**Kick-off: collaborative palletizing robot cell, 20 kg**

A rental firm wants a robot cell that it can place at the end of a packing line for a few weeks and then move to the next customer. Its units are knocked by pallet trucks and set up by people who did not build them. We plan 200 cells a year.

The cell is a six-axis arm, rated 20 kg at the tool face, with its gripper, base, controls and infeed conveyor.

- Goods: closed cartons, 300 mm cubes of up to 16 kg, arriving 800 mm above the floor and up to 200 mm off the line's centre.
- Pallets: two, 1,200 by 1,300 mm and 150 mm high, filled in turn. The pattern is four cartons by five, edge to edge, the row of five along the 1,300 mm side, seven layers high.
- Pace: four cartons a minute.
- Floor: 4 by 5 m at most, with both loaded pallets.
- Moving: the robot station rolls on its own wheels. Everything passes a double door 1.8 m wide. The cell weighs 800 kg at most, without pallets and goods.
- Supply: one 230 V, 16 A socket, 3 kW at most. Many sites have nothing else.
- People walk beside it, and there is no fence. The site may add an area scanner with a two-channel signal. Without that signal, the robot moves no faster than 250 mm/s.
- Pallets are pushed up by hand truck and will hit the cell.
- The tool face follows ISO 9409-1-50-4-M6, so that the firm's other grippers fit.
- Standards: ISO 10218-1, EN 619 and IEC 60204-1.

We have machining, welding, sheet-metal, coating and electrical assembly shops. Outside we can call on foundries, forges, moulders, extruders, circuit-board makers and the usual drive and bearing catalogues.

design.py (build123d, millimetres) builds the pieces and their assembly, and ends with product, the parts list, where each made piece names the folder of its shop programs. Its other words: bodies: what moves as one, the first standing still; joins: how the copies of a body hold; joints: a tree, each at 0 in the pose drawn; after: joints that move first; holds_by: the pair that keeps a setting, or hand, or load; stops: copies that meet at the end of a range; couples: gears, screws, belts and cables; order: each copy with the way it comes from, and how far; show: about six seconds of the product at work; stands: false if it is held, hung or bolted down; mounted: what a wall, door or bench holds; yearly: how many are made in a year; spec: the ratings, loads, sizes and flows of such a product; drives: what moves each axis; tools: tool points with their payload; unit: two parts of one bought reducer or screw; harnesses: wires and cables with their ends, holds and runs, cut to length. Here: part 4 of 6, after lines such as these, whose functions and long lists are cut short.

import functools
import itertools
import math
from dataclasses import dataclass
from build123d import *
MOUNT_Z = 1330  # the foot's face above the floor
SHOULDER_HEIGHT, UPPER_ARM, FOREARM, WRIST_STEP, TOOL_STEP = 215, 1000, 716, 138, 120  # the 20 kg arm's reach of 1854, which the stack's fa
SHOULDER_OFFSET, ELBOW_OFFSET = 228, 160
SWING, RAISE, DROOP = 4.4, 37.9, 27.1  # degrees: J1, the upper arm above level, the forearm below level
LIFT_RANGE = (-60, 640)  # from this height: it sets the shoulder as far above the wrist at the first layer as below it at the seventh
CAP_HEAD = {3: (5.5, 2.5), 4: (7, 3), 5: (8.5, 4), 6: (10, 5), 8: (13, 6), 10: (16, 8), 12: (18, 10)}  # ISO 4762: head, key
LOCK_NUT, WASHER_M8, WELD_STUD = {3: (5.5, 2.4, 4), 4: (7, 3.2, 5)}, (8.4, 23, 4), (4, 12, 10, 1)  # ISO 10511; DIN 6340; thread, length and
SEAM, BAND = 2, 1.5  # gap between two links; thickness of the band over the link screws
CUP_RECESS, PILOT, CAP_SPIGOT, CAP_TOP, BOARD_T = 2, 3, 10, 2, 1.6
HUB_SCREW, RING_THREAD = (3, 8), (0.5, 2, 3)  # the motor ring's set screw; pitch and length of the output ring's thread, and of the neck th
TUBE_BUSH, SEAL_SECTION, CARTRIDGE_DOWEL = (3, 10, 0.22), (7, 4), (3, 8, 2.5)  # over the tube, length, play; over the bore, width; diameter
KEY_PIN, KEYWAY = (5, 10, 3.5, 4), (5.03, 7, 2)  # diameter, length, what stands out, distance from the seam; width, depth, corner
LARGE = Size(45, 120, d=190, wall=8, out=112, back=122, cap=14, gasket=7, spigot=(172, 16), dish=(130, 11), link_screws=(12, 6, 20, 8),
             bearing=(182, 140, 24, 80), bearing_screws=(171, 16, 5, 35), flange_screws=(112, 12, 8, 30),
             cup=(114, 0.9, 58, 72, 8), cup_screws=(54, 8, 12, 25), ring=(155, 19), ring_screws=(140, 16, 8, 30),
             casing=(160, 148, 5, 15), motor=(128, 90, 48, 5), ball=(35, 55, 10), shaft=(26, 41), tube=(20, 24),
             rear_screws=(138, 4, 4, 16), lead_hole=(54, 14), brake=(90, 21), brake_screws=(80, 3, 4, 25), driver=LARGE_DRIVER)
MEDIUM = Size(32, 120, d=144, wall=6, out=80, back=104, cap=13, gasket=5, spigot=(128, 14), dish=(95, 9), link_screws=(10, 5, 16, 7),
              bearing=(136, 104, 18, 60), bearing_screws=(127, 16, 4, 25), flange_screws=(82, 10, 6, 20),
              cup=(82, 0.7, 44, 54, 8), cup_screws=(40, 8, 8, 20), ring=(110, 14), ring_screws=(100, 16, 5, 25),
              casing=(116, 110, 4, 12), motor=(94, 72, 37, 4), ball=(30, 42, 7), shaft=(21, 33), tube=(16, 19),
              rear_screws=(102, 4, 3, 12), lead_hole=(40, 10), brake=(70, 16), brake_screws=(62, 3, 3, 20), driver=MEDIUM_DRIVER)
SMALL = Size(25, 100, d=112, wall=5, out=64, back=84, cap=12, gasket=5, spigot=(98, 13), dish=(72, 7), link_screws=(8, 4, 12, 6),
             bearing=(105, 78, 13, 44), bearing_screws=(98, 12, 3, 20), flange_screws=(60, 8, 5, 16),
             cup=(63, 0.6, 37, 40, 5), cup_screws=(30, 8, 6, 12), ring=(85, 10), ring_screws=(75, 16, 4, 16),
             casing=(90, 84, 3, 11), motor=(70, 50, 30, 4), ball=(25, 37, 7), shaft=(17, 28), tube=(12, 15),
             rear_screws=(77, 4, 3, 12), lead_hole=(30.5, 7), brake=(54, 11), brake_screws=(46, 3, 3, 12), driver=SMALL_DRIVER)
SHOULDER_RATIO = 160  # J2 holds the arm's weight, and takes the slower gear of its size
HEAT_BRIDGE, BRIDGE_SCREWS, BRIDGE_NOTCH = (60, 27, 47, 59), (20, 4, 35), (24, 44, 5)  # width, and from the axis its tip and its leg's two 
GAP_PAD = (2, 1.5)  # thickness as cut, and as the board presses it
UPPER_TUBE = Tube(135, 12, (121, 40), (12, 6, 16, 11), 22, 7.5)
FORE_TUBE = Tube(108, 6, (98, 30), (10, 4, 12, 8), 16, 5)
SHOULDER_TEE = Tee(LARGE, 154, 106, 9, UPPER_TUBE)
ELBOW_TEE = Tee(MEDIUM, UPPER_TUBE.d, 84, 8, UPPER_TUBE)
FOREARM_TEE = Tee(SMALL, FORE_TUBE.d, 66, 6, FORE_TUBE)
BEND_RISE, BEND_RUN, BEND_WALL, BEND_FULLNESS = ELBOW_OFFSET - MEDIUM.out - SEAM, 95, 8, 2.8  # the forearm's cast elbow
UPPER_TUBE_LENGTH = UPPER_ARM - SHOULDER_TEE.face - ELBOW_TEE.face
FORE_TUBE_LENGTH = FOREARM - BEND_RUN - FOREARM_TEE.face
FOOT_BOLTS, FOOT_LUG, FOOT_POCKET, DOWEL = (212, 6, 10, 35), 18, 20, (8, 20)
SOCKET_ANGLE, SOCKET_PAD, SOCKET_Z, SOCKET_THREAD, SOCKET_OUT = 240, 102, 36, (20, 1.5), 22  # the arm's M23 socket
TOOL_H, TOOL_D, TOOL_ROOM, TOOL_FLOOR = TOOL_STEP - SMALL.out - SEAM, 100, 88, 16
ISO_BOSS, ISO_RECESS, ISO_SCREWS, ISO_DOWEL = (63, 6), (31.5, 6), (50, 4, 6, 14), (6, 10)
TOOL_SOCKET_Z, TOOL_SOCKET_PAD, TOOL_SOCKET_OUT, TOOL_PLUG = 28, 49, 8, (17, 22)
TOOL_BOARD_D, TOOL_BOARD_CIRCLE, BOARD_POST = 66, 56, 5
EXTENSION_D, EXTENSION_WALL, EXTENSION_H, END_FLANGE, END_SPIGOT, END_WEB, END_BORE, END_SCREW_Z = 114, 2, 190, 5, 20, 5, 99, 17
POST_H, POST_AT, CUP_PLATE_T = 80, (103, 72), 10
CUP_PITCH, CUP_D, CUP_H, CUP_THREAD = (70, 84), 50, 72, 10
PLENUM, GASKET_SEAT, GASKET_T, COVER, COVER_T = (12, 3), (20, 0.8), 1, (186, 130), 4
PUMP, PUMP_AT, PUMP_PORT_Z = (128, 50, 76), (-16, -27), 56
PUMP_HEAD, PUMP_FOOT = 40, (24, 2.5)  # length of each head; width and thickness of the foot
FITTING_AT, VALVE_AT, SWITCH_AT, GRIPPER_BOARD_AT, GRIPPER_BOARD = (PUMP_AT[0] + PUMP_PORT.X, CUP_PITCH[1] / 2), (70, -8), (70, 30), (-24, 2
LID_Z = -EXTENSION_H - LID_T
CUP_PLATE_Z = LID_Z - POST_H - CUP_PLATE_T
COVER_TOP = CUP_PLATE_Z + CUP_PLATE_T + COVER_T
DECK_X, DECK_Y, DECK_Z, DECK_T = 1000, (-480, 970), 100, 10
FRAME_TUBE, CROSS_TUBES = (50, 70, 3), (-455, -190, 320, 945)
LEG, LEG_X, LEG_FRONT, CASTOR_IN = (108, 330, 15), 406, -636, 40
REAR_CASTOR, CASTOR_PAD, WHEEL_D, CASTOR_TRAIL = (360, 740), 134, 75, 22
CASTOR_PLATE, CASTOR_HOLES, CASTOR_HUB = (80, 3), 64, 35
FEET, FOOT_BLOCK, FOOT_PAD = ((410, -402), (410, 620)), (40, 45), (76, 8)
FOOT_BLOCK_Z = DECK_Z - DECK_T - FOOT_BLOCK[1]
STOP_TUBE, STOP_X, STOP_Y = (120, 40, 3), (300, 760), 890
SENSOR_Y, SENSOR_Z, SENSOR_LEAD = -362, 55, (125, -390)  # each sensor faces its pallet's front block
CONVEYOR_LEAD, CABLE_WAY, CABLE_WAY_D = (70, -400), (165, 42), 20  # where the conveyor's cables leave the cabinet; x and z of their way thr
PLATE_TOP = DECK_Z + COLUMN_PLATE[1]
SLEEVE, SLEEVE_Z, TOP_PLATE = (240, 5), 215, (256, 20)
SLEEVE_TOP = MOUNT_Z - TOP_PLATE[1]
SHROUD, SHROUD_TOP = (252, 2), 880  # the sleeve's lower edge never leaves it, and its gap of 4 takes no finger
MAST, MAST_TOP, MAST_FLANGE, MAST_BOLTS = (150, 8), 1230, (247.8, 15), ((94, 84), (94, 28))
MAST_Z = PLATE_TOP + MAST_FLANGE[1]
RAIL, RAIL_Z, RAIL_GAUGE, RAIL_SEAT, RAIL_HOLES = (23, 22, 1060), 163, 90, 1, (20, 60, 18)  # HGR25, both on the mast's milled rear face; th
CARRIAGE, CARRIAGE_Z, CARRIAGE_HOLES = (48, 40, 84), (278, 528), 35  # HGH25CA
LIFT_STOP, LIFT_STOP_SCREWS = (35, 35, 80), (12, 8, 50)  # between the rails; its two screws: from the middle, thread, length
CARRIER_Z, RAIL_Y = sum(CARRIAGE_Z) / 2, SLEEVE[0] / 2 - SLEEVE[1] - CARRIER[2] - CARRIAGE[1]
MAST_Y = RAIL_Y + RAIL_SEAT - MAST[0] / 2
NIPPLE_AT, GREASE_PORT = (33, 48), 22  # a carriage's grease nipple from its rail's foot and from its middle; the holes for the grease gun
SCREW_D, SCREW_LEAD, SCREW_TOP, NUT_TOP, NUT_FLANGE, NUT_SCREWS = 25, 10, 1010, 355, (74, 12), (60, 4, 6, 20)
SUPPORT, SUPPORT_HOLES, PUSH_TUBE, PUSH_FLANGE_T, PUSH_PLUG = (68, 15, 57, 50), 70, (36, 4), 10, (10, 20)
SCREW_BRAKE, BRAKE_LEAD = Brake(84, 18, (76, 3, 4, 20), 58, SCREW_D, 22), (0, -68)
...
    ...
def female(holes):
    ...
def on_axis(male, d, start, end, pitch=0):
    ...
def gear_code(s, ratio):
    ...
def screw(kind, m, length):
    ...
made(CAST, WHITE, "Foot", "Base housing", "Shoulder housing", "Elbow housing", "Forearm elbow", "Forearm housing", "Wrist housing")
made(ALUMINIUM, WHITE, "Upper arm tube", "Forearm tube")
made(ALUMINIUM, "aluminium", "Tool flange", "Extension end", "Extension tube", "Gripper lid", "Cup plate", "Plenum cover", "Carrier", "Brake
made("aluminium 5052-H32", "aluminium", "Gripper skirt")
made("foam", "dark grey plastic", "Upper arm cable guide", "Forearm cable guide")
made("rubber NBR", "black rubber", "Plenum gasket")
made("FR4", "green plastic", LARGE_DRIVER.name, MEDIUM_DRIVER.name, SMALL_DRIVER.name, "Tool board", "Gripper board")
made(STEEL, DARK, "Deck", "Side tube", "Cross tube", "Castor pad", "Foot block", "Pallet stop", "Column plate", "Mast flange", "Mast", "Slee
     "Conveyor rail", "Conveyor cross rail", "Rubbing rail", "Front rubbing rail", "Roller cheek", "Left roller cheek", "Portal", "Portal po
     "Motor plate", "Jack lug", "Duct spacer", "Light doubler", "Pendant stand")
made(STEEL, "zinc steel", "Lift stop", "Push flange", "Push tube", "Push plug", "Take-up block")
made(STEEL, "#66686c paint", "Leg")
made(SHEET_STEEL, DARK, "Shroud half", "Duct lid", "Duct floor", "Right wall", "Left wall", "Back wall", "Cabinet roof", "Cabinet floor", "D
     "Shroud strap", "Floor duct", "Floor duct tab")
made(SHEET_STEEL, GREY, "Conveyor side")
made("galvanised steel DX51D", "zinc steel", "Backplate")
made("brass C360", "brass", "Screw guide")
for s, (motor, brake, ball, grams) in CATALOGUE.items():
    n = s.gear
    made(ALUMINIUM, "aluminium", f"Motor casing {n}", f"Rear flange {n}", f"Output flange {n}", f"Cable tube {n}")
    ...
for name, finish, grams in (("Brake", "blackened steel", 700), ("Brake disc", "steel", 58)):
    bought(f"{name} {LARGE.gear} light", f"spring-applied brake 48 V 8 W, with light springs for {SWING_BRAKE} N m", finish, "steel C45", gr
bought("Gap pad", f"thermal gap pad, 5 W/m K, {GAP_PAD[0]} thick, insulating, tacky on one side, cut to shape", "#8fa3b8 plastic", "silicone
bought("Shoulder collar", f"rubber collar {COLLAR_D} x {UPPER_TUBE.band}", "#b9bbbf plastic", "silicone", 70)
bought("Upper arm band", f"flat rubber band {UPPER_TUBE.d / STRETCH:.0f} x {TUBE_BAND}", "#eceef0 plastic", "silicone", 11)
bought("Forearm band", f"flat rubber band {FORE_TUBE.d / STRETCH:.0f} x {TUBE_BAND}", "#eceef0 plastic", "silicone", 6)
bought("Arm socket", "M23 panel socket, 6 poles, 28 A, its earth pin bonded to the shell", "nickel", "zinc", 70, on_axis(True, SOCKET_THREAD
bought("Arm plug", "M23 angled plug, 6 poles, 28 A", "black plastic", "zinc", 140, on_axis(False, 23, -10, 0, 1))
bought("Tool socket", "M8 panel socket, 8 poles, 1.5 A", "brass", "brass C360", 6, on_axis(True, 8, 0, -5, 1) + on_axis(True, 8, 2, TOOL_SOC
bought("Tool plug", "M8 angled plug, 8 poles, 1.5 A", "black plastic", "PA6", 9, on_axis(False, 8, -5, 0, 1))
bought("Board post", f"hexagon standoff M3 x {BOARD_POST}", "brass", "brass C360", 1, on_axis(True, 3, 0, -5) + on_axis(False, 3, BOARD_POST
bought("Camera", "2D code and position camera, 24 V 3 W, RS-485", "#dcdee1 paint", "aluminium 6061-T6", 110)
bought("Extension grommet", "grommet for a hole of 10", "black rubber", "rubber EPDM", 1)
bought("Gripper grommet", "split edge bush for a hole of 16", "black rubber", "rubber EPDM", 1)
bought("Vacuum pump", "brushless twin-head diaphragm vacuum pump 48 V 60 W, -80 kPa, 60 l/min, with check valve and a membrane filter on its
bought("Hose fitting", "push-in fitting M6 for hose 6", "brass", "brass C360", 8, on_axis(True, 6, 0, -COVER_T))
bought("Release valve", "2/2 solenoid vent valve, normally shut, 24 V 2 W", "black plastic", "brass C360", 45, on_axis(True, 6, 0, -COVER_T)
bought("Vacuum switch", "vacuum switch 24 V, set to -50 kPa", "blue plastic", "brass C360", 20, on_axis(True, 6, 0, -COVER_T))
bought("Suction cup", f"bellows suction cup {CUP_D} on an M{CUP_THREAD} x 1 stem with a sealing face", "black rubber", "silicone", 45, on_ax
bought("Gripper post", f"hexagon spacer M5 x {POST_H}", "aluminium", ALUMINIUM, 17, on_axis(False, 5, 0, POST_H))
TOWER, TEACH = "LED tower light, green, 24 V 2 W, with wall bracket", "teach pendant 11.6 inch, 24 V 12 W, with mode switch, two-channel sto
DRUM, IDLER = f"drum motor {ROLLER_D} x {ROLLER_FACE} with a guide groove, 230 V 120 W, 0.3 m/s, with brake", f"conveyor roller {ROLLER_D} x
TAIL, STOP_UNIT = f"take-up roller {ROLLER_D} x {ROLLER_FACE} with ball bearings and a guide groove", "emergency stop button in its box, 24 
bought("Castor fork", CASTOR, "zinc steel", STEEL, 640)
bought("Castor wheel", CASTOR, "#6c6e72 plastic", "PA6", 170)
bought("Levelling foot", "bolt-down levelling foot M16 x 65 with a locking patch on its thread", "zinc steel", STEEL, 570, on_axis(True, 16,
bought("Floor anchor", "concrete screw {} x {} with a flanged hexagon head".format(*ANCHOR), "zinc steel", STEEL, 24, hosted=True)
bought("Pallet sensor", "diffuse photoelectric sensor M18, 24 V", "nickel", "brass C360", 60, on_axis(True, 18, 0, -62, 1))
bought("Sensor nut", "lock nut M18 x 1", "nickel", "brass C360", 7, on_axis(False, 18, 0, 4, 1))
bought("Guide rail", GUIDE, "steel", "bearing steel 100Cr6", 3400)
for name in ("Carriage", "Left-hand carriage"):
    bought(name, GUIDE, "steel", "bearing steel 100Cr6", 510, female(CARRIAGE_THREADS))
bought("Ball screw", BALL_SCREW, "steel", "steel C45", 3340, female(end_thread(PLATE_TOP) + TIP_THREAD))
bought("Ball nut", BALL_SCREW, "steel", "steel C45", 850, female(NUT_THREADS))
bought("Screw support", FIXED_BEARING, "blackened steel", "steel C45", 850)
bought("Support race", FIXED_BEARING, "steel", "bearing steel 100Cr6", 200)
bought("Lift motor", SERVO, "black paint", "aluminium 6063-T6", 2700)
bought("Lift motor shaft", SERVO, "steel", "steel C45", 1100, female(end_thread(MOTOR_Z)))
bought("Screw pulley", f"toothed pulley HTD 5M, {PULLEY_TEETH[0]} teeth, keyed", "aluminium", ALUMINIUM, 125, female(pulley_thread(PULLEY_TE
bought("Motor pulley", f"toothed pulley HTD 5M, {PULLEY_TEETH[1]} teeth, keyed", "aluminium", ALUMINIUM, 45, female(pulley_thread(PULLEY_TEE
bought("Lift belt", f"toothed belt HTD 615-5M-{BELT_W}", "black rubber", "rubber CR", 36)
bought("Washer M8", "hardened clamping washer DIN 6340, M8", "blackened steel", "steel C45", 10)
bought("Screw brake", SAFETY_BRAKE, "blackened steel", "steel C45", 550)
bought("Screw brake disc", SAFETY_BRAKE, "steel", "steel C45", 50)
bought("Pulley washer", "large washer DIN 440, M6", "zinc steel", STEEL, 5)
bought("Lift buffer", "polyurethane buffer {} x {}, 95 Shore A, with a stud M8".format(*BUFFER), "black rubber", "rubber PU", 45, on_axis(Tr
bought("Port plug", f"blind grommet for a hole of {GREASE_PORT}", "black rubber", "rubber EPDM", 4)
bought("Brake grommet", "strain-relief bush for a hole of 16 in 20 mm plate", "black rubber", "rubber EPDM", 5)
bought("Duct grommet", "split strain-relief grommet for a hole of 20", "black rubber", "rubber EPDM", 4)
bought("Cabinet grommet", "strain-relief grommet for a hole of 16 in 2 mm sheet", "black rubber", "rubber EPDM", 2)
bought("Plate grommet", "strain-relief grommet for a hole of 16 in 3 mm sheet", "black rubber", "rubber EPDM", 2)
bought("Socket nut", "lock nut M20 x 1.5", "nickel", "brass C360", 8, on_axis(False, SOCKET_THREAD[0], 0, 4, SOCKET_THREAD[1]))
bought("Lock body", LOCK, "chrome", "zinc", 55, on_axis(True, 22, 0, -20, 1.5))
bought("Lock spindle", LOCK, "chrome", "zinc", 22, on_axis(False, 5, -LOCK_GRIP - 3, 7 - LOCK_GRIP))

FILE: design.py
bought("Lock cam", "ramped cam 34 for a quarter-turn lock", "zinc steel", STEEL, 17)
bought("Door buffer", "self-adhesive rubber buffer {} x {}".format(*DOOR_BUFFER), "black rubber", "rubber EPDM", 4)
bought("Panel nut", "lock nut M22 x 1.5", "zinc steel", STEEL, 9, on_axis(False, 22, 0, 4, 1.5))
bought("Push button", "push button 16 mm, 24 V, one make contact", "stainless steel", "stainless steel 304", 22, on_axis(True, 16, 0, -16, 1))
bought("Button nut", "lock nut M16 x 1", "nickel", "brass C360", 4, on_axis(False, 16, 0, 3, 1))
bought("Isolator", "rotary main switch, two poles, 230 V 20 A", "#c0281e plastic", "PA6 V0", 120)
bought("Mains inlet", "appliance inlet IEC 60320 C20, 250 V 16 A", "black plastic", "PA6 V0", 25)
bought("Filter fan", "filter fan 150, 24 V 5 W", "#2a2a26 plastic", "ABS V0", 380)
bought("Outlet filter", "exhaust grille 150 with filter mat", "#2a2a26 plastic", "ABS V0", 120)
bought("Light bracket", TOWER, "#b5b7bb plastic", "aluminium A380", 330, female(tapped(LIGHT_POINTS, UP, 4, 6)))
bought("Light lens", TOWER, "#35b84a plastic", "PC", 130)
bought("Light cap", TOWER, "#c9cbcf plastic", "ABS", 20)
bought("Pendant", TEACH, "#55565a plastic", "PC-ABS", 1300, female(tapped(VESA_POINTS, UP, 4, 10)))
bought("Pendant screen", TEACH, "white plastic", "glass", 150)
bought("Pendant keys", TEACH, "#e4e5e8 plastic", "PC", 15)
bought("Stop button", TEACH, "#d0283c plastic", "PA6", 15)
bought("Mode switch", TEACH, "black plastic", "PA6", 15)
bought("Enabling switch", TEACH, "black plastic", "PA6", 15)
bought("Backplate spacer", f"hexagon spacer M6 x {SPACER}", "zinc steel", STEEL, 12, on_axis(False, 6, 0, SPACER))
bought("DIN rail", "top-hat rail EN 60715, 35 x 7.5", "zinc steel", STEEL, 100)
bought("Breaker", "circuit breaker with a 30 mA residual-current trip of type F, two poles, 230 V C16, with rail clip", "light grey plastic", "PA6 V0", 230)
bought("Terminal block", "distribution terminal block L, N, PE, 230 V 32 A, with rail clip", "grey plastic", "PA6 V0", 120)
bought("Supply 24 V", "power supply 230 V to 24 V 120 W, with rail clip", "aluminium", "aluminium 5052-H32", 600)
bought("Contactor", "DC contactor 60 V 50 A, coil 24 V with diode, with mirror contact and rail clip", "light grey plastic", "PA6 V0", 520)
bought("Brake chopper", "braking chopper 48 V with its resistor, on at 54 V, 800 J a stop, with rail clip", "aluminium", "aluminium 6063-T6", 180)
bought("Arm breaker", "DC circuit breaker, one pole, 60 V C20, with rail clip", "light grey plastic", "PA6 V0", 120)
bought("Tool fuse", "fuse terminal with a 2 A slow fuse 5 x 20, with rail clip", "black plastic", "PA6 V0", 20)
bought("Conveyor relay", "solid-state relay module 230 V 3 A for motors, with 2 A fuse, neutral and earth terminals, input 24 V, with rail clip", "green plastic", "PA6 V0", 70)
bought("Safety relay", "two-channel safety relay, PL e: two force-guided relays in series in each pole, 230 V 6 A, coils 24 V, with feedback contacts and rail clip", "yellow plastic", "PA6 V0", 170)
bought("Carton sensor", "diffuse photoelectric sensor with background suppression, 300 mm, 24 V, PNP, with its lead", "black plastic", "ABS", 25)
bought("Offset sensor", "laser distance sensor, class 1, to 600 mm within 1 mm, 24 V, output 4-20 mA, M8 plug", "black plastic", "ABS", 45)
bought("Weld stud", "weld stud M{} x {} with a flange of {}".format(*WELD_STUD), "copper", STEEL, 1, on_axis(True, WELD_STUD[0], 0, WELD_STUD[1]))
bought("Floor grommet", "split strain-relief grommet for three cables and a hole of 20 in 3 mm sheet", "black rubber", "rubber EPDM", 4)
bought("Frame grommet", "split strain-relief grommet for two cables and a hole of 20 in 3 mm sheet", "black rubber", "rubber EPDM", 4)
bought("Cheek grommet", f"grommet for a hole of 10 in {CHEEK_T} mm plate", "black rubber", "rubber EPDM", 1)
bought("Lift drive", "servo drive 230 V 750 W, with brake output, safe torque off and a built-in braking resistor of 100 W", "dark grey plastic", "PC-ABS V0", 1300)
bought("Supply 48 V", "power supply 230 V to 48 V 2400 W, with braking chopper", "aluminium", "aluminium 5052-H32", 3300)
bought("Controller", "robot controller 24 V 30 W, with two-channel safety circuit, inputs for area scanners and fused outputs", "black paint", "aluminium 5052-H32", 2100)
bought("Tie mount", "adhesive cable tie mount 20 x 20", "white plastic", "PA6", 1)
bought("Drum axle", DRUM, "steel", "steel C45", 9500)
bought("Drum shell", DRUM, "zinc steel", STEEL, 6500)
bought("Roller axle", IDLER, "steel", "steel C45", 2000)
bought("Roller shell", IDLER, "zinc steel", STEEL, 6200)
bought("Tail axle", TAIL, "steel", "steel C45", 2000, female(JACK_THREADS))
bought("Tail shell", TAIL, "zinc steel", STEEL, 6200)
bought("Stop box", STOP_UNIT, "yellow plastic", "PC", 150)
bought("Stop box button", STOP_UNIT, "#d0283c plastic", "PA6", 15)
for name, what in (("Drum socket", "M12 power panel plug, S-coded, 250 V 12 A, with an earth lead"), ("Signal socket", "M12 panel plug, 8 poles, 2 A"), ("Scanner socket", "M12 panel socket, 5 poles, 4 A")):
    bought(name, what, "nickel", "brass C360", 20, on_axis(True, M12_SOCKET[0], 0, -M12_SOCKET[2], M12_SOCKET[1]))
bought("Conveyor socket nut", "lock nut M16 x 1.5", "nickel", "brass C360", 5, on_axis(False, M12_SOCKET[0], 0, 4, M12_SOCKET[1]))
bought("Slat belt", f"conveyor belt {SLAT_W} wide with a slatted face and a V-guide, spliced in place", "#a3a5aa plastic", "rubber NBR", 22000)
made(STEEL, GREY, "End stop")
bought("Strip curtain", "PVC strip curtain on its hanging rail", "#b4b7a4 plastic", "PVC", 1800)
bought("Pallet", "wooden pallet 1200 x 1300", "pine", "pine", 30000, prop=True)
bought("Carton layer", "twenty filled cartons", "#c9a37e paint", "card", 160000, prop=True)
bought("Carton", f"filled carton {CARTON}", "#c9a37e paint", "card", 8000, prop=True)
bought("Earth lock washer", "serrated lock washer DIN 6798 A, M4", "zinc steel", "spring steel", 0.2)
PIECES |= {"Earth stud": {"bought": "ISO4762 M4x12"}, "Earth nut": {"bought": "ISO4032 M4"}, "Foot dowel": {"bought": "ISO2338 8x20"},
           "Key pin": {"bought": "ISO2338 {}x{}".format(*KEY_PIN)}, "Cartridge dowel": {"bought": "ISO2338 {}x{}".format(*CARTRIDGE_DOWEL)},
           "Tool dowel": {"bought": "ISO2338 6x10"}, "Pivot pin": {"bought": "ISO2338 6x24"}, "Lock nut M3": {"bought": "ISO10511 M3"}, "Lock nut M4": {"bought": "ISO10511 M4"},
           "Jack nut": {"bought": f"ISO4032 M{JACK_SCREW[0]}"}}

# ================================================================ where each copy goes, in the order of assembly
PLACES, BODIES, JOINS = {}, {"base": []}, []
X, Y = Vector(1, 0, 0), Vector(0, 1, 0)


def point(place, *at):
    return (place * Pos(*at)).position


def way(place, *along):
    return point(place, *along) - place.position


def join(how, first, *others):
    JOINS.extend([a, b, how] for a in first for other in others for b in other)


def join_pairs(how, first, second):
    JOINS.extend([a, b, how] for a, b in zip(first, second))


class Steps(list):
    """The steps that build the product, or a group that is built aside."""

    def place(self, piece, body, places):
        before = len(PLACES.setdefault(piece, []))
        PLACES[piece] += places if isinstance(places, list) else [places]
        names = [f"{piece}-{k + 1}" for k in range(before, len(PLACES[piece]))]
        BODIES.setdefault(body, []).extend(names)
        return names

    def put(self, names, side=None, travel=0, **how):
        self.append({"put": names, **({"from": side, "travel": travel} if travel else {}), **how})
        return names

    def fit(self, piece, body, places, side=None, travel=0, **how):
        return self.put(self.place(piece, body, places), side, travel, **how)

    def drop(self, piece, body, places, travel, beyond=None):
        """Each copy comes in down its own z axis, from beyond if that is given; those that point the same way share a step."""
        ways = {}
        for name, place in zip(self.place(piece, body, places), places):
            ways.setdefault(tuple(round(v, 6) + 0 for v in way(place, UP)), []).append(name)
        for side, names in ways.items():
            if beyond:
                self.put(names, path=[Vector(side) * travel, beyond])
            else:
                self.put(names, side, travel)
        return sum(ways.values(), [])

    def screws(self, kind, m, length, body, frame, holes, lift=0):
        return self.drop(screw(kind, m, length), body, [frame * seat for seat in seats(holes, lift)], length + 2 * m)

    def group(self, name, steps, side=None, travel=0, **how):
        self.append({"group": name, "steps": steps})
        self.put([f"@{name}"], side, travel, **how)


def build_base(order):
    frame, under = Steps(), DECK_Z - DECK_T
    along_x, along_y = Rot(0, 90, 0) * Rot(0, 0, 90), Rot(-90, 0, 0)
    deck = frame.fit("Deck", "base", Pos(0, 0, under))
    tubes = frame.fit("Side tube", "base", [Pos(p) * along_y for p in both_sides([((DECK_X - FRAME_TUBE[0]) / 2, DECK_Y[0])], SENSOR_Z)], DOWN, 80)
    tubes = tubes + frame.fit("Cross tube", "base", [Pos(-CROSS_TUBE_LENGTH / 2, y, SENSOR_Z) * along_x for y in CROSS_TUBES], DOWN, 80)
    blocks = frame.fit("Foot block", "base", [Pos(p) for p in both_sides(FEET, FOOT_BLOCK_Z)], DOWN, 80)
    front, rear = both_sides([(LEG_X, LEG_FRONT + CASTOR_IN)], DECK_Z), both_sides([REAR_CASTOR], DECK_Z)
    plates = frame.fit("Leg", "base", [Pos(p) for p in front], UP, 30) + frame.fit("Castor pad", "base", [Pos(p) for p in rear], UP, 30)
    stops = frame.fit("Pallet stop", "base", [Pos(x, STOP_Y, DECK_Z + STOP_TUBE[1] / 2) * along_x for x in (-STOP_X[1], STOP_X[0])], UP, 50)
    join("weld", deck, tubes, blocks, plates, stops, frame.fit("Jack lug", "base", Pos(*JACK_AT, DECK_Z), UP, 30))  # MIG, stitched
    walls = [Plane((CABLE_WAY[0], y + side * (FRAME_TUBE[0] / 2 - FRAME_TUBE[2]), CABLE_WAY[1]), z_dir=Y * side).location for y in CROSS_TUBES[1:] for side in (-1, 1)]
    frame.drop("Floor grommet", "base", walls[:2], 10)
    frame.drop("Frame grommet", "base", walls[2:], 10)
    order.group("base frame", frame)
    for at in front + rear:
        order.put(order.place("Castor fork", "base", Pos(at)) + order.place("Castor wheel", "base", Pos(at + WHEEL_AT) * Rot(0, 90, 0)), DOWN, 110)
        order.screws("Cap", 8, 20, "base", Pos(at), CASTOR_THREADS, CASTOR_PLATE[1])
    sensors = [Plane((side * DECK_X / 2, SENSOR_Y, SENSOR_Z), z_dir=(side, 0, 0)).location for side in (-1, 1)]
    order.drop("Pallet sensor", "base", sensors, 70)
    order.drop("Sensor nut", "base", [at * Pos(0, 0, -FRAME_TUBE[0]) * FLIP for at in sensors], 20, (0, 0, -FRAME_TUBE[1]))
    order.fit("Levelling foot", "base", [Pos(at) * Rot(0, 0, 180 * (at.X > 0)) for at in both_sides(FEET)], DOWN, 90)

def build_lift(order):
    drive, servo, push, mast, carrier, sleeve = (Steps() for _ in range(6))
    plate, on_plate, motor = Pos(0, 0, DECK_Z), Pos(0, 0, PLATE_TOP), Pos(MOTOR_AT + UP * MOTOR_Z)
    drive.fit("Column plate", "base", plate)
    race = drive.place("Support race", "lift screw", on_plate)
    drive.put(drive.place("Screw support", "base", on_plate) + race, UP, 20)
    drive.fit("Brake stand", "base", on_plate, UP, 60)
    drive.screws("Cap", 6, 65, "base", on_plate, BRAKE_STAND_HOLES[0])
    drive.put(drive.place("Screw brake", "base", on_plate) + drive.place("Screw brake disc", "lift screw", on_plate), UP, 20)
    drive.screws("Cap", *SCREW_BRAKE.screws[2:], "base", on_plate, brake_holes(SCREW_BRAKE))
    drive.drop("Brake grommet", "base", [plate * Pos(*BRAKE_LEAD)], 30)
    spindle = drive.place("Ball screw", "lift screw", on_plate)
    drive.put(spindle + drive.place("Ball nut", "column", Pos(0, 0, NUT_TOP)), UP, 110)
    join("press", spindle, race, drive.fit("Screw guide", "lift screw", Pos(0, 0, SCREW_TOP), UP, 20))
    drive.drop("Pulley washer", "lift screw", [on_plate * seat for seat in seats(TIP_THREAD)], 10)
    drive.screws("Cap", 6, 12, "lift screw", on_plate, TIP_THREAD, PULLEY_WASHER[2])
    servo.fit("Motor plate", "base", plate)
    servo.put(servo.place("Lift motor", "base", motor) + servo.place("Lift motor shaft", "lift rotor", motor), UP, 60)
    servo.screws("Cap", 6, 20, "base", motor, LIFT_MOTOR_HOLES)
    for steps, name, body, at, teeth, bore in zip((drive, servo), ("Screw pulley", "Motor pulley"), ("lift screw", "lift rotor"), (Vector(), MOTOR_AT), PULLEY_TEETH, PULLEY_BORES):
        pulley, thread = Pos(at + UP * PULLEY_Z), pulley_thread(teeth, bore)
        steps.fit(name, body, pulley, DOWN, 30)
        steps.fit(screw("Set", *SET_SCREW), body, pulley * thread[0].seat(SET_SCREW[1] - thread[0].depth), X, 30)
        steps.drop("Pulley washer", body, [pulley * FLIP], 10)
        steps.drop(screw("Cap", 6, 12), body, [pulley * FLIP * Pos(0, 0, PULLEY_WASHER[2])], 20)
    tube = push.fit("Push tube", "column", Pos(0, 0, NUT_TOP + PUSH_FLANGE_T))
    join("weld", tube, push.fit("Push flange", "column", Pos(0, 0, NUT_TOP), DOWN, 20), push.fit("Push plug", "column", Pos(0, 0, SLEEVE_TOP - PUSH_PLUG[0]), UP, 30))  # MIG
    drive.group("push tube", push, UP, SCREW_TOP)
    drive.screws("Cap", *NUT_SCREWS[2:], "column", Pos(0, 0, NUT_TOP), PUSH_FLANGE_HOLES)
    order.group("lift drive", drive, UP, 60)
    order.screws("Cap", 10, 30, "base", plate, COLUMN_PLATE_HOLES[0])

    join("weld", mast.fit("Mast", "base", Pos(0, MAST_Y, MAST_Z)), mast.fit("Mast flange", "base", on_plate, DOWN, 20))  # MIG
    mast.drop("Lift buffer", "base", [on_plate * seat for seat in seats(BUFFER_THREADS)], 20)
    for side in (1, -1):
        face, (lower, upper) = Pos(side * RAIL_GAUGE / 2, RAIL_Y, 0), ("Carriage", "Left-hand carriage")[::side]
        carriages = mast.place(lower, "column", face * Pos(0, 0, CARRIAGE_Z[0])) + mast.place(upper, "column", face * Pos(0, 0, CARRIAGE_Z[1]) * Rot(0, 180, 0))
        mast.put(mast.place("Guide rail", "base", face * Pos(0, 0, RAIL_Z)) + carriages, Y, 50)
        covered = [hole for hole in RAIL_SCREW_HOLES if min(abs(RAIL_Z + hole.at.Z - z) for z in CARRIAGE_Z) < NIPPLE_AT[1] + 2 * CAP_HEAD[6][0]]
        mast.screws("Cap", 6, 20, "base", face * Pos(0, 0, RAIL_Z), [hole for hole in RAIL_SCREW_HOLES if hole not in covered])
        mast.fit(screw("Cap", 6, 20), "base", [face * Pos(0, 0, RAIL_Z) * seat for seat in seats(covered)], Y, 50, aside={name: UP * LIFT_RANGE[1] for name in carriages})
    stop, dog = Pos(0, RAIL_Y, LIFT_STOP_Z), Pos(CARRIER_PLACE.position) * HALF_TURN
    carrier.fit("Carrier", "column", CARRIER_PLACE)
    for steps, body, at in ((mast, "base", stop), (carrier, "column", dog)):
        steps.fit("Lift stop", body, at, way(at, Y), 50)
        steps.screws("Sunk", *LIFT_STOP_SCREWS[1:], body, at, LIFT_STOP_HOLES)
    mast.drop("Lift buffer", "base", [stop * seat for seat in seats(LIFT_STOP_THREAD)], 20)
    mast.group("carrier", carrier, Y, 50)
    mast.screws("Cap", 6, 20, "column", CARRIER_PLACE, CARRIER_HOLES)
    order.group("mast", mast, UP, MAST_TOP)
    order.screws("Cap", 10, 30, "base", on_plate, MAST_FLANGE_HOLES)

    duct_foot = Pos(DUCT_AT.X, DUCT_Y, DUCT_Z[0])
    outer = sleeve.fit("Sleeve", "column", Pos(0, 0, SLEEVE_Z))
    spacer = sleeve.fit("Duct spacer", "column", Pos(DUCT_AT.X, -(SLEEVE[0] + DUCT_SPACER[1]) / 2, DUCT_SPACER_Z), -Y, 20)
    duct = sleeve.fit("Duct", "column", duct_foot, -Y, 20)
    ends = sleeve.fit("Duct lid", "column", duct_foot * DUCT_MITRE.location, -Y, 70) + sleeve.fit("Duct floor", "column", duct_foot * Pos(0, 0, -END_SHEET), -Y, 70)
    join("weld", duct, ends, spacer)  # TIG
    join("weld", outer, spacer, sleeve.fit("Top plate", "column", Pos(0, 0, SLEEVE_TOP), UP, 20))  # MIG
    sleeve.drop("Port plug", "column", [Pos(0, 0, SLEEVE_Z) * seat for seat in seats(SLEEVE_PORTS, -SLEEVE[1])], 20)
    sleeve.fit("Duct grommet", "column", duct_foot * FLIP, DOWN, 20)
    order.group("sleeve", sleeve, UP, MAST_TOP)
    order.screws("Sunk", 6, 20, "column", Pos(0, 0, SLEEVE_Z), SLEEVE_HOLES)
    for half in (on_plate * Rot(0, 0, turn) for turn in (90, 270)):
        order.fit("Shroud half", "base", half, path=[UP * 15, way(half, -Y) * SHROUD[0]])
        order.screws("Button", 5, 10, "base", half, SHROUD_HOLES)
    for strap in (on_plate * Rot(0, 0, turn) * Plane.XZ.offset(SHROUD[0] / 2).location for turn in (0, 180)):
        order.drop("Shroud strap", "base", [strap], 20)
        order.screws("Button", 4, 6, "base", strap, passing(STRAP_POINTS, DOWN, 4, 0))

    order.group("lift motor", servo, UP, 60)
    # The belt is endless: it is slipped over both pulleys while the motor is held nearer to the screw
    order.fit("Lift belt", "base", Pos(0, 0, PULLEY_Z + 2.5) * Rot(0, 0, MOTOR_BEARING), in_place="wound")
    order.screws("Cap", 6, 30, "base", Pos(*JACK_AT, DECK_Z), JACK_HOLE)
    order.fit("Washer M8", "base", [Pos(*at, MOTOR_Z) for at in MOTOR_PLATE_BOLTS], UP, 10)
    order.fit(screw("Cap", 8, 30), "base", [Pos(*at, MOTOR_Z + WASHER_M8[2]) for at in MOTOR_PLATE_BOLTS], UP, 40)


WALLS, DOORWAY = Pos(0, 0, WALL_Z[0]), (0, -450, 0)
VENT_PLACE, LIGHT_PLACE, INLET_PLACE, ISOLATOR_PLACE = (WALLS * on_wall(side, *at) for side, at in ((1, VENT_AT), (1, LIGHT_AT), (-1, INLET_AT), (-1, ISOLATOR_AT)))
CABINET_SOCKET = BACK_WALL * Pos(*ARM_SOCKET_AT) * FLIP * Rot(0, 0, 90)
SCANNER_SOCKET = WALLS * on_wall(-1, *SCANNER_SOCKET_AT)
BUTTON_PLACES = [Pos(p) for p in both_sides([(BUTTON_X, BUTTON_Y)], CABINET_TOP)]
LOCK_PLACES = [Plane((LOCK_X, CABINET_Y[0], z), x_dir=X, z_dir=-Y).location for z in LOCK_Z]
TRUNK_X, MAINS_TIES, DC_TIES = 135, (345, 520, 680), (480, 580, 720, 840)  # tie mounts left and right on the backplate
# Earth studs: the cabinet's own and the door strap's on the right wall, and the door's; x is the way the wire leaves
STUDS = [*(Plane((CABINET_X / 2 - SHEET - WELD_STUD[3], y, 170), x_dir=UP, z_dir=-X).location for y in (-345, -640)),
         Plane((110, CABINET_Y[0] + SHEET + WELD_STUD[3], 440), x_dir=DOWN, z_dir=Y).location]
CARTON_SENSOR_PLACES = [Pos(CONVEYOR_X + side * 100, CONVEYOR_Y[0] + 12, CHEEK_Z + WELD_STUD[3]) for side in (-1, 1)]
STOP_BOX_PLACE = Pos(CONVEYOR_X - RAIL_X - 18, STOP_BOX_Y, CHEEK_Z + WELD_STUD[3])
INSIDE_FRONT = Plane((CABLE_WAY[0], CONVEYOR_FRONT + SHEET, 0), x_dir=-X, z_dir=Y).location  # behind the conveyor's sockets: y up, z into the conveyor
CONVEYOR_STUD, CONVEYOR_TIES = INSIDE_FRONT * Pos(110, 50, WELD_STUD[3]) * HALF_TURN, ((50, 200), (50, 420), (-50, 200), (-50, 420))
LIFT_TIES = ((-185, 400), (-162, 360))  # the lift's two cables pass left of the column and behind it


def close_stud(steps, body, at, beyond=None):
    """Lock washer and nut of an earth stud; the wire's lug lies between them."""
    steps.drop("Earth lock washer", body, [at], 30, beyond)
    steps.drop("Earth nut", body, [at * Pos(0, 0, EARTH_WASHER_T + EARTH_LUG_T)], 30, beyond)


def build_cabinet(order):
    box, panel, door, pendant = Steps(), Steps(), Steps(), Steps()
    floor, roof = Pos(0, 0, DECK_Z), Pos(0, 0, WALL_Z[1])
    back = box.fit("Back wall", "base", BACK_WALL)
    walls = box.fit("Right wall", "base", WALLS, X, 40) + box.fit("Left wall", "base", WALLS, -X, 40)
    join("weld", walls, back, box.fit("Cabinet floor", "base", floor, DOWN, 20), box.fit("Cabinet roof", "base", roof, UP, 20))  # TIG
    join("weld", walls[:1], box.drop("Light doubler", "base", [LIGHT_PLACE * Pos(0, 0, -SHEET) * FLIP], 40, DOORWAY))  # TIG
    join("weld", walls[:1], box.drop("Weld stud", "base", STUDS[:2], 15))
    join("glue", walls[1:], box.drop("Door buffer", "base", [Plane((DOOR_BUFFER_X, JAMB_Y, z), z_dir=-Y).location for z in DOOR_BUFFER_Z], 30))
    box.drop("Floor grommet", "base", [floor * Pos(*CONVEYOR_LEAD)], 10)
    box.drop("Cabinet grommet", "base", [BACK_WALL * Pos(p) for p in LIFT_LEADS], 10)
    box.drop("Plate grommet", "base", [floor * Pos(*SENSOR_LEAD), roof * Pos(*PENDANT_LEAD)], 10)
    box.drop("Arm socket", "base", [CABINET_SOCKET], 20)
    box.drop("Socket nut", "base", [CABINET_SOCKET * Pos(0, 0, -SHEET) * FLIP], 20)
    box.drop("Scanner socket", "base", [SCANNER_SOCKET], 20)
    box.drop("Conveyor socket nut", "base", [SCANNER_SOCKET * Pos(0, 0, -SHEET) * FLIP], 60, DOORWAY)

    plate = panel.fit("Backplate", "base", PANEL * Pos(0, 0, -BACKPLATE[1]))
    panel.fit("Backplate spacer", "base", [BACK_WALL * Pos(p) for p in both_sides(SPACER_AT, SHEET)], Y, 10)
    panel.screws("Button", 6, 12, "base", PANEL, passing(both_sides(SPACER_AT), DOWN, 6, 0))
    rail = panel.fit("DIN rail", "base", PANEL, -Y, 20)
    panel.screws("Button", 4, 6, "base", PANEL, passing(DIN_POINTS, DOWN, 4, 0), 1)
    for z, name in sorted((z, name) for name, gear in RAIL_GEAR.items() for z in gear[3]):  # each also clips on and off from the front
        join("clamp", panel.fit(name, "base", PANEL * Pos(0, z), UP, BACKPLATE_Z[1]), rail)
    for name, (_, _, _, (z,)) in PLATE_GEAR.items():
        panel.fit(name, "base", PANEL * Pos(0, z), -Y, 300)
        panel.screws("Button", 4, 6, "base", PANEL * Pos(0, z), passing(gear_points(name), DOWN, 4, 0), 2)
    join("glue", plate, panel.fit("Tie mount", "base", [PANEL * Pos(side * TRUNK_X, z) for side, ties in ((-1, MAINS_TIES), (1, DC_TIES)) for z in ties], -Y, 20))
    panel.fit("Earth stud", "base", PANEL * Pos(EARTH_STUD + DOWN * BACKPLATE[1]) * FLIP, Y, 20)
    close_stud(panel, "base", PANEL * Pos(EARTH_STUD))
    box.group("backplate", panel, -Y, 450)
    box.screws("Button", 6, 12, "base", BACK_WALL, passing(both_sides(SPACER_AT), UP, 6, 0))

    for name, at, points, m, length, flange in (("Filter fan", VENT_PLACE, VENT_POINTS, 4, 12, 3), ("Outlet filter", WALLS * on_wall(-1, *OUTLET_AT), VENT_POINTS, 4, 12, 3),
                                                ("Mains inlet", INLET_PLACE, INLET_POINTS, 3, 10, 3), ("Isolator", ISOLATOR_PLACE, ISOLATOR_POINTS, 4, 12, ISOLATOR_PLATE[1])):
        box.drop(name, "base", [at], 60)
        box.screws("Button", m, length, "base", at, passing(points, DOWN, m, 0), flange)
        box.drop(f"Lock nut M{m}", "base", [at * Pos(p + DOWN * SHEET) * FLIP for p in points], 60, DOORWAY)
    tower = LIGHT_PLACE * Pos(0, 0, LIGHT_OUT) * Rot(-90, 0, 0)
    box.put(box.place("Light bracket", "base", LIGHT_PLACE) + box.place("Light lens", "base", tower) + box.place("Light cap", "base", tower), X, 20)
    box.screws("Button", 4, 12, "base", WALLS, LIGHT_SCREW_HOLES, LIGHT_DOUBLER[2])
    box.drop("Push button", "base", BUTTON_PLACES, 40)
    box.drop("Button nut", "base", [at * Pos(0, 0, -END_SHEET) * FLIP for at in BUTTON_PLACES], 40)
    hump = PENDANT_FACE * Pos(0, VESA_Y + PENDANT_HUMP[1] / 2, PENDANT_BACK + 7) * Rot(-90, 0, 0)
    pendant.put(pendant.place("Pendant", "base", PENDANT_FACE) + pendant.place("Pendant screen", "base", PENDANT_FACE * Pos(0, SCREEN_Y, -2))
                + pendant.place("Pendant keys", "base", PENDANT_FACE * Pos(*KEYPAD_AT, -2))
                + pendant.place("Enabling switch", "base", PENDANT_FACE * Pos(-GRIP_AT[0], GRIP_AT[1], -PENDANT[2] - PENDANT_GRIP[2]))
                + pendant.place("Stop button", "base", hump * Pos(STOP_BUTTON_X, 0)) + pendant.place("Mode switch", "base", hump * Pos(MODE_SWITCH_X, 0)))
    pendant.fit("Pendant stand", "base", STAND, way(PENDANT_FACE, DOWN), 40)
    pendant.screws("Button", 4, 12, "base", Pos(), STAND_LEAF_HOLES)
    box.group("pendant", pendant, UP, 40)
    box.screws("Button", 5, 8, "base", STAND, STAND_THREADS, END_SHEET)
    order.group("cabinet", box, path=[(0, 0, 20), (0, -300, 0)])
    order.fit(screw("Cap", 8, 12), "base", [floor * seat for seat in seats(FLOOR_HOLES)], path=[(0, 0, 25), DOORWAY])
    for x, y in LIFT_TIES:
        join("glue", ["Column plate-1"], order.fit("Tie mount", "base", [Pos(x, side * SLEEVE[0] / 3, PLATE_TOP) for side in (-1, 1)], UP, 20))
        join("glue", ["Deck-1"], order.fit("Tie mount", "base", Pos(0, y, DECK_Z) * Rot(0, 0, 90), UP, 20))

    for at in STUDS[:2]:
        close_stud(order, "base", at, DOORWAY)
    leaf = door.fit("Door", "door", Pos(0, 0, DOOR_Z))
    join("weld", leaf, door.fit("Pivot bush", "door", [Pos(*PIVOT, z) for z in (WALL_Z[0], WALL_Z[1] - 1 - PIVOT_BUSH[1])], Y, 30))  # TIG
    join("weld", leaf, door.drop("Weld stud", "door", STUDS[2:], 15))
    close_stud(door, "door", STUDS[2])  # its nut is tightened on the strap once the door hangs
    for k, at in enumerate(LOCK_PLACES, 1):
        door.put(door.place("Lock body", "door", at) + door.place("Lock spindle", f"lock {k}", at), -Y, 40)
        door.drop("Panel nut", "door", [at * Pos(0, 0, -SHEET) * FLIP], 40)
        door.fit("Lock cam", f"lock {k}", at, Y, 10)
        door.screws("Button", 5, 8, f"lock {k}", at, passing([(0, 0, -LOCK_GRIP - 3)], UP, 5, 0))
    order.group("door", door, path=[(RETURN, 0, 0), (0, -60, 0)])
    join("press", order.fit("Pivot pin", "base", Pos(*PIVOT, DECK_Z), UP, 40), ["Cabinet floor-1"])
    join("press", order.fit("Pivot pin", "base", Pos(*PIVOT, CABINET_TOP) * FLIP, UP, 30), ["Cabinet roof-1"])


# The links' frames: x along the link, y along the level axes
FOOT_PLACE = Pos(0, 0, MOUNT_Z) * Rot(0, 0, SOCKET_ANGLE)
SHOULDER = Pos(0, 0, MOUNT_Z + SHOULDER_HEIGHT) * Rot(0, 0, SWING)
UPPER = SHOULDER * Pos(0, -SHOULDER_OFFSET, 0) * Rot(0, -RAISE, 0)
FORE = UPPER * Pos(UPPER_ARM, -ELBOW_OFFSET, 0) * Rot(0, RAISE + DROOP, 0)
WRIST_1 = FORE * Pos(FOREARM, WRIST_STEP, 0) * Rot(0, -DROOP, 0)
WRIST_2 = WRIST_1 * Pos(WRIST_STEP, 0, 0)
TOOL = WRIST_2 * Pos(0, 0, -TOOL_STEP) * Rot(0, 0, -SWING)
FOOT_SOCKET = FOOT_PLACE * Plane((SOCKET_PAD, 0, SOCKET_Z), x_dir=DOWN, z_dir=X).location
ARM_STUD = FOOT_PLACE * Pos(0, -55, WELD_STUD[3]) * Rot(0, 0, 45)  # the earth stud on the top plate, inside the foot
TOOL_SOCKET = TOOL * Plane((-TOOL_SOCKET_PAD, 0, TOOL_SOCKET_Z), x_dir=DOWN, z_dir=-X).location
TOOL_POINT = point(TOOL, 0, 0, CUP_PLATE_Z - CUP_H)


class Joint:
    """One joint in its place. frame carries the housing; output is the same place, turned so that the flange's key pin meets the next link's keyway."""

    def __init__(self, name, housing, size, centre, cap, branch, clock, body, driven, bundle, ratio=None):
        self.name, self.housing, self.size, self.body, self.driven, self.bundle = name, housing, size, body, driven, bundle
        self.rotor, self.ratio, self.copy = f"{name} rotor", ratio or size.ratio, {}
        self.frame = centre * Plane((0, 0, 0), x_dir=branch, z_dir=cap).location * Pos(0, 0, -size.out)
        self.axis = way(self.frame, UP)
        self.output = Plane(self.frame.position, x_dir=clock, z_dir=self.axis).location


JOINTS = J1, J2, J3, J4, J5, J6 = (
    Joint("J1", "Base housing", LARGE, SHOULDER, UP, -Y, way(FOOT_PLACE, X), "shoulder", "column", 7),
    Joint("J2", "Shoulder housing", LARGE, UPPER, -Y, X, UP, "upper arm", "shoulder", 7, SHOULDER_RATIO),
    Joint("J3", "Elbow housing", MEDIUM, UPPER * Pos(UPPER_ARM, 0, 0), Y, -X, way(FORE, -X), "upper arm", "forearm", 5),
    Joint("J4", "Forearm housing", SMALL, FORE * Pos(FOREARM, 0, 0), -Y, -X, way(WRIST_1, -X), "forearm", "wrist 1", 4),
    Joint("J5", "Wrist housing", SMALL, WRIST_1, -X, -Y, UP, "wrist 1", "wrist 2", 4),
    Joint("J6", "Wrist housing", SMALL, WRIST_2, UP, -X, way(TOOL, -X), "wrist 2", "tool", 4))
TUBE_TEES = {J2: SHOULDER_TEE, J3: ELBOW_TEE, J4: FOREARM_TEE}


def press_key_pin(steps, body, place, hole, into):
    join("press", steps.drop("Key pin", body, [place * hole[0].seat(-hole[0].depth)], 20), into)

def build_joint(j):
    s, at, up, gear = j.size, j.frame, j.axis, gear_code(j.size, j.ratio)
    steps, motor, rotor, cup, flange, board = (Steps() for _ in range(6))

    def fit(into, piece, body, place, side=None, travel=s.length, code=s.gear):
        j.copy[piece] = into.fit(f"{piece} {code}", body, place, side, travel if side else 0)
        return j.copy[piece]

    def ball_bearing(z):
        rings = motor.place(f"Bearing inner ring {s.gear}", j.rotor, at * Pos(0, 0, z)) + motor.place(f"Bearing outer ring {s.gear}", j.body, at * Pos(0, 0, z))
        return motor.put(rings, up, s.length)[:1]

    casing = fit(motor, "Motor casing", j.body, at)
    front = ball_bearing(s.bulkhead_top - s.ball[2])
    join("glue", casing, fit(motor, "Stator", j.body, at, up))
    shaft = fit(rotor, "Rotor shaft", j.rotor, at)
    join("press", shaft, fit(rotor, "Tube bush", j.rotor, at, up))
    join("glue", shaft, fit(rotor, "Rotor", j.rotor, at, up))
    motor.group(f"{j.name} shaft", rotor, up, s.length)
    join("press", shaft, front, ball_bearing(s.rear_foot))
    join("press", casing, fit(motor, "Shaft seal", j.body, at * Pos(0, 0, s.ring_top - 0.5), -up))
    fit(motor, "Wave spring", j.body, at * Pos(0, 0, s.rear_foot + s.ball[2]), up)
    fit(motor, "Rear flange", j.body, at, up)
    motor.screws("Cap", *s.rear_screws[2:], j.body, at, rear_flange_holes(s)[0])
    brake = f"{s.gear} light" if j is J1 else s.gear
    j.copy["Brake"] = motor.put(motor.place(f"Brake {brake}", j.body, at) + motor.place(f"Brake disc {brake}", j.rotor, at), up, 40)
    motor.screws("Cap", *s.brake_screws[2:], j.body, at, brake_holes(s.holding_brake))
    fit(motor, "Motor encoder", j.rotor, at, up)
    motor.screws("Set", *HUB_SCREW, j.rotor, at, hub_thread(s), HUB_SCREW[1] - hub_thread(s)[0].depth)
    fit(motor, "Standoff", j.body, [at * Pos(p) for p in circle_of(s.driver.circle, 4, s.rear_top)], up, 40)
    if s is LARGE:
        bridge = motor.fit("Heat bridge", j.body, at, up, 40)  # on thermal paste
        motor.screws("Cap", *BRIDGE_SCREWS[1:], j.body, at, BRIDGE_HOLES)
        join("glue", bridge, motor.fit("Gap pad", j.body, at * Pos(0, 0, BRIDGE_TOP + GAP_PAD[1] / 2), up, 10))
    fit(motor, "Circular spline", j.body, at, -up, code=gear)
    motor.screws("Cap", *s.ring_screws[2:], j.body, at, ring_holes(s))
    cam = fit(motor, "Wave generator", j.rotor, at, -up, code=gear)
    join("press", cam, shaft, fit(motor, "Tube seal", j.rotor, at * Pos(0, 0, tube_seal_foot(s)), -up))

    cup.put(cup.place(f"Outer race {s.gear}", j.body, at) + cup.place(f"Inner race {s.gear}", j.driven, j.output))
    fit(cup, "Flexspline", j.driven, j.output, up, code=gear)
    cup.screws("Cap", *s.cup_screws[2:], j.driven, j.output, cup_holes(s))
    join("press", fit(flange, "Output flange", j.driven, j.output), fit(flange, "Cable tube", j.driven, j.output, up))
    join("press", j.copy["Output flange"], fit(flange, "Cable bush", j.driven, j.output, -up, 30))
    j.copy["Driver"] = board.fit(s.driver.name, j.body, at * Pos(0, 0, s.board_foot))
    fit(board, "Driver grommet", j.body, at * Pos(0, 0, s.board_foot), up, 10)

    j.copy["Housing"] = steps.fit(j.housing, j.body, at)
    join("press", steps.fit("Cartridge dowel", j.body, at * Pos(collar_dowel_hole(s)[0].at + DOWN * CARTRIDGE_DOWEL[2]), -up, s.length), j.copy["Housing"])
    if tee := TUBE_TEES.get(j):
        press_key_pin(steps, j.body, at, spigot_pin_hole(tee.mate, branch_face(tee)), j.copy["Housing"])
    steps.group(f"{j.name} motor", motor, -up, s.length)
    steps.group(f"{j.name} bearing", cup, -up, s.length)
    steps.screws("Cap", *s.bearing_screws[2:], j.body, at, outer_race_holes(s))
    steps.group(f"{j.name} flange", flange, -up, s.length)
    steps.screws("Cap", *s.flange_screws[2:], j.driven, j.output, flange_holes(s))
    fit(steps, "Output encoder", j.driven, j.output, up)
    steps.group(f"{j.name} driver", board, up, 50)
    steps.screws("Cap", 3, 5, j.body, at * Pos(0, 0, s.board_foot), board_holes(circle_of(s.driver.circle, 4)))
    fit(steps, "Gap ring", j.driven, j.output * Pos(0, 0, -SEAM), -up, 30)
    press_key_pin(steps, j.driven, j.output, flange_pin_hole(s), j.copy["Output flange"])
    return steps


def screw_link(order, j):
    """The ring of screws through the next link into a joint's output flange, and the band over them."""
    s = j.size
    order.screws("Sunk", *s.link_screws[1:3], j.driven, j.output, socket_holes(s, Pos(0, 0, -SEAM)))
    return order.fit(f"Joint band {s.gear}", j.driven, j.output * Pos(0, 0, -SEAM), in_place="opened")


def screw_tube(order, tube, length, body, place, end, band):
    count, m, screw_length, _ = tube.screws
    order.screws("Sunk", m, screw_length, body, place, tube_holes(tube, length)[end * count:(end + 1) * count])
    order.fit(band, body, place * Pos(0, 0, end * (length - tube.band)), in_place="opened")


def fit_tube(order, link, length, place):
    """The empty tube goes over the bus, which hangs out of the link before it; the guides follow from its open end."""
    tube = order.fit(f"{link} tube", link.lower(), place, way(place, UP), 60)
    for k in (1, 2, 3):
        join("press", tube, order.fit(f"{link} cable guide", link.lower(), place * Pos(0, 0, k * length / 4 - GUIDE_T / 4), way(place, UP), length))


def build_arm(order):
    along_x = Rot(0, 90, 0)
    dowels = order.fit("Foot dowel", "column", [FOOT_PLACE * Pos(p + DOWN * DOWEL[1] / 2) for p in FOOT_DOWEL_POINTS], UP, 20)
    join("press", dowels, ["Top plate-1"])
    join("weld", ["Top plate-1"], order.drop("Weld stud", "column", [ARM_STUD], 15))
    foot = order.fit("Foot", "column", FOOT_PLACE, UP, 30)
    order.screws("Cap", *FOOT_BOLTS[2:], "column", FOOT_PLACE, FOOT_BOLT_HOLES)
    order.screws("Cap", 12, 45, "column", Pos(0, 0, SLEEVE_TOP), TOP_PLATE_HOLES[2])
    order.drop("Arm socket", "column", [FOOT_SOCKET], 40)
    close_stud(order, "column", ARM_STUD)
    for j, before in ((J1, foot), (J2, ["Base housing-1"])):
        order.group(j.name, build_joint(j), j.axis, 40)
        join("press", screw_link(order, j), before)

    upper = UPPER * Pos(SHOULDER_TEE.face, 0, 0) * Rot(90, 0, 0) * along_x
    fit_tube(order, "Upper arm", UPPER_TUBE_LENGTH, upper)
    screw_tube(order, UPPER_TUBE, UPPER_TUBE_LENGTH, "upper arm", upper, 0, "Shoulder collar")
    order.group(J3.name, build_joint(J3), way(UPPER, X), 60)
    screw_tube(order, UPPER_TUBE, UPPER_TUBE_LENGTH, "upper arm", upper, 1, "Upper arm band")
    bend, bend_place = Steps(), FORE * Rot(-90, 0, 0)
    elbow = bend.fit("Forearm elbow", "forearm", bend_place)
    press_key_pin(bend, "forearm", bend_place, spigot_pin_hole(FORE_TUBE, BEND_SPIGOT), elbow)
    order.group("forearm elbow", bend, -J3.axis, 40)
    join("press", screw_link(order, J3), elbow)

    fore = FORE * Pos(BEND_RUN, 0, 0) * Rot(-90, 0, 0) * along_x
    fit_tube(order, "Forearm", FORE_TUBE_LENGTH, fore)
    screw_tube(order, FORE_TUBE, FORE_TUBE_LENGTH, "forearm", fore, 0, "Forearm band")
    order.group(J4.name, build_joint(J4), way(FORE, X), 50)
    screw_tube(order, FORE_TUBE, FORE_TUBE_LENGTH, "forearm", fore, 1, "Forearm band")
    for j, before in ((J5, J4), (J6, J5)):
        order.group(j.name, build_joint(j), -before.axis, 40)
        join("press", screw_link(order, before), j.copy["Housing"])

    tool, board = Steps(), TOOL * Pos(0, 0, TOOL_FLOOR + BOARD_POST)
    flange = tool.fit("Tool flange", "tool", TOOL)
    tool.drop("Tool socket", "tool", [TOOL_SOCKET], 20)
    tool.fit("Board post", "tool", [TOOL * Pos(hole.at) for hole in TOOL_BOARD_THREADS], UP, 50)
    tool.fit("Tool board", "tool", board, UP, 50)
    tool.screws("Cap", 3, 5, "tool", board, board_holes(circle_of(TOOL_BOARD_CIRCLE, 2)))
    order.group("tool flange", tool, DOWN, 40)
    join("press", screw_link(order, J6), flange)
    for j in JOINTS:
        s, cap = j.size, Steps()
        cap.fit(f"Cap {s.gear}", j.body, j.frame)
        cap.fit(f"Cap gasket {s.gear}", j.body, j.frame * Pos(0, 0, s.mouth - (s.gasket_cut - s.gasket) / 2), -j.axis, 30)
        order.group(f"{j.name} cap", cap, j.axis, 50)
        order.screws("Sunk", 3, 10 if s is LARGE else 8, j.body, j.frame, cap_holes(s))


COVER_PLACE = TOOL * Pos(0, 0, COVER_TOP)


def build_gripper(order):
    gripper, lid = Steps(), Steps()
    plate, lid_place, lower, upper = TOOL * Pos(0, 0, CUP_PLATE_Z), TOOL * Pos(0, 0, LID_Z), TOOL * Pos(0, 0, -EXTENSION_H), TOOL * FLIP
    cover, board = COVER_PLACE * Pos(0, 0, -COVER_T), COVER_PLACE * Pos(*GRIPPER_BOARD_AT, BOARD_POST)
    dowel = Pos(ISO_DOWEL_POINT + DOWN * ISO_DOWEL[1] / 2)
    gripper.fit("Cup plate", "tool", plate)
    gripper.fit("Plenum gasket", "tool", plate * Pos(0, 0, CUP_PLATE_T - (GASKET_SEAT[1] + GASKET_T) / 2), UP, 10)
    gripper.fit("Plenum cover", "tool", cover, UP, 10)
    gripper.screws("Cap", 4, 12, "tool", cover, COVER_HOLES[0])
    for name, at in (("Hose fitting", FITTING_AT), ("Release valve", VALVE_AT), ("Vacuum switch", SWITCH_AT), ("Vacuum pump", PUMP_AT)):
        gripper.fit(name, "tool", COVER_PLACE * Pos(*at), UP, 70)
    gripper.screws("Button", 4, 6, "tool", cover, COVER_HOLES[1], PUMP_FOOT[1])
    gripper.fit("Board post", "tool", [cover * Pos(hole.at) for hole in COVER_HOLES[2]], UP, 70)
    gripper.fit("Gripper board", "tool", board, UP, 70)
    gripper.screws("Cap", 3, 5, "tool", board, board_holes(GRIPPER_BOARD_POINTS))
    gripper.fit("Gripper post", "tool", [plate * Pos(p) for p in four(*POST_AT, CUP_PLATE_T)], UP, 70)
    gripper.screws("Sunk", 5, 20, "tool", plate, CUP_PLATE_HOLES[2])
    gripper.fit("Suction cup", "tool", [plate * Pos(p) for p in CUP_POINTS], DOWN, 20)
    join("press", lid.fit("Extension end", "tool", lower), lid.fit("Tool dowel", "tool", lower * dowel, DOWN, 20))
    lid.fit("Gripper lid", "tool", lid_place, DOWN, 20)
    lid.screws("Cap", *ISO_SCREWS[2:], "tool", lower, END_HOLES[0])
    lid.fit("Gripper grommet", "tool", lower * Pos(0, 0, -PILOT), UP, 40)
    gripper.group("gripper lid", lid, UP, 20)
    gripper.screws("Sunk", 5, 20, "tool", lid_place, LID_HOLES[1])
    gripper.fit("Extension tube", "tool", TOOL, UP, 30)
    gripper.screws("Button", 5, 10, "tool", TOOL, EXTENSION_HOLES[0][4:])
    gripper.drop("Extension grommet", "tool", [TOOL * EXTENSION_HOLES[2][1].seat(-EXTENSION_WALL - 0.3)], 10)
    gripper.fit("Camera", "tool", TOOL, way(TOOL, X), 80)
    gripper.screws("Cap", 3, 16, "tool", TOOL, CAMERA_HOLES)

    end = Steps()
    join("press", end.fit("Extension end", "tool", upper), end.fit("Tool dowel", "tool", upper * dowel, UP, 20))
    order.group("extension end", end, DOWN, 20)
    order.screws("Cap", *ISO_SCREWS[2:], "tool", upper, END_HOLES[0])
    order.group("gripper", gripper, DOWN, 40)
    order.screws("Button", 5, 10, "tool", TOOL, EXTENSION_HOLES[0][:4])
    order.drop("Tool plug", "tool", [TOOL_SOCKET * Pos(0, 0, TOOL_SOCKET_OUT)], 20)
    for skirt in (plate, plate * Rot(0, 0, 180)):
        order.fit("Gripper skirt", "tool", skirt, way(skirt, -Y), 100)
        order.screws("Button", 3, 8, "tool", skirt, SKIRT_HOLES)
    for body, socket in (("base", CABINET_SOCKET), ("column", FOOT_SOCKET)):
        order.drop("Arm plug", body, [socket * Pos(0, 0, SOCKET_OUT)], 20)
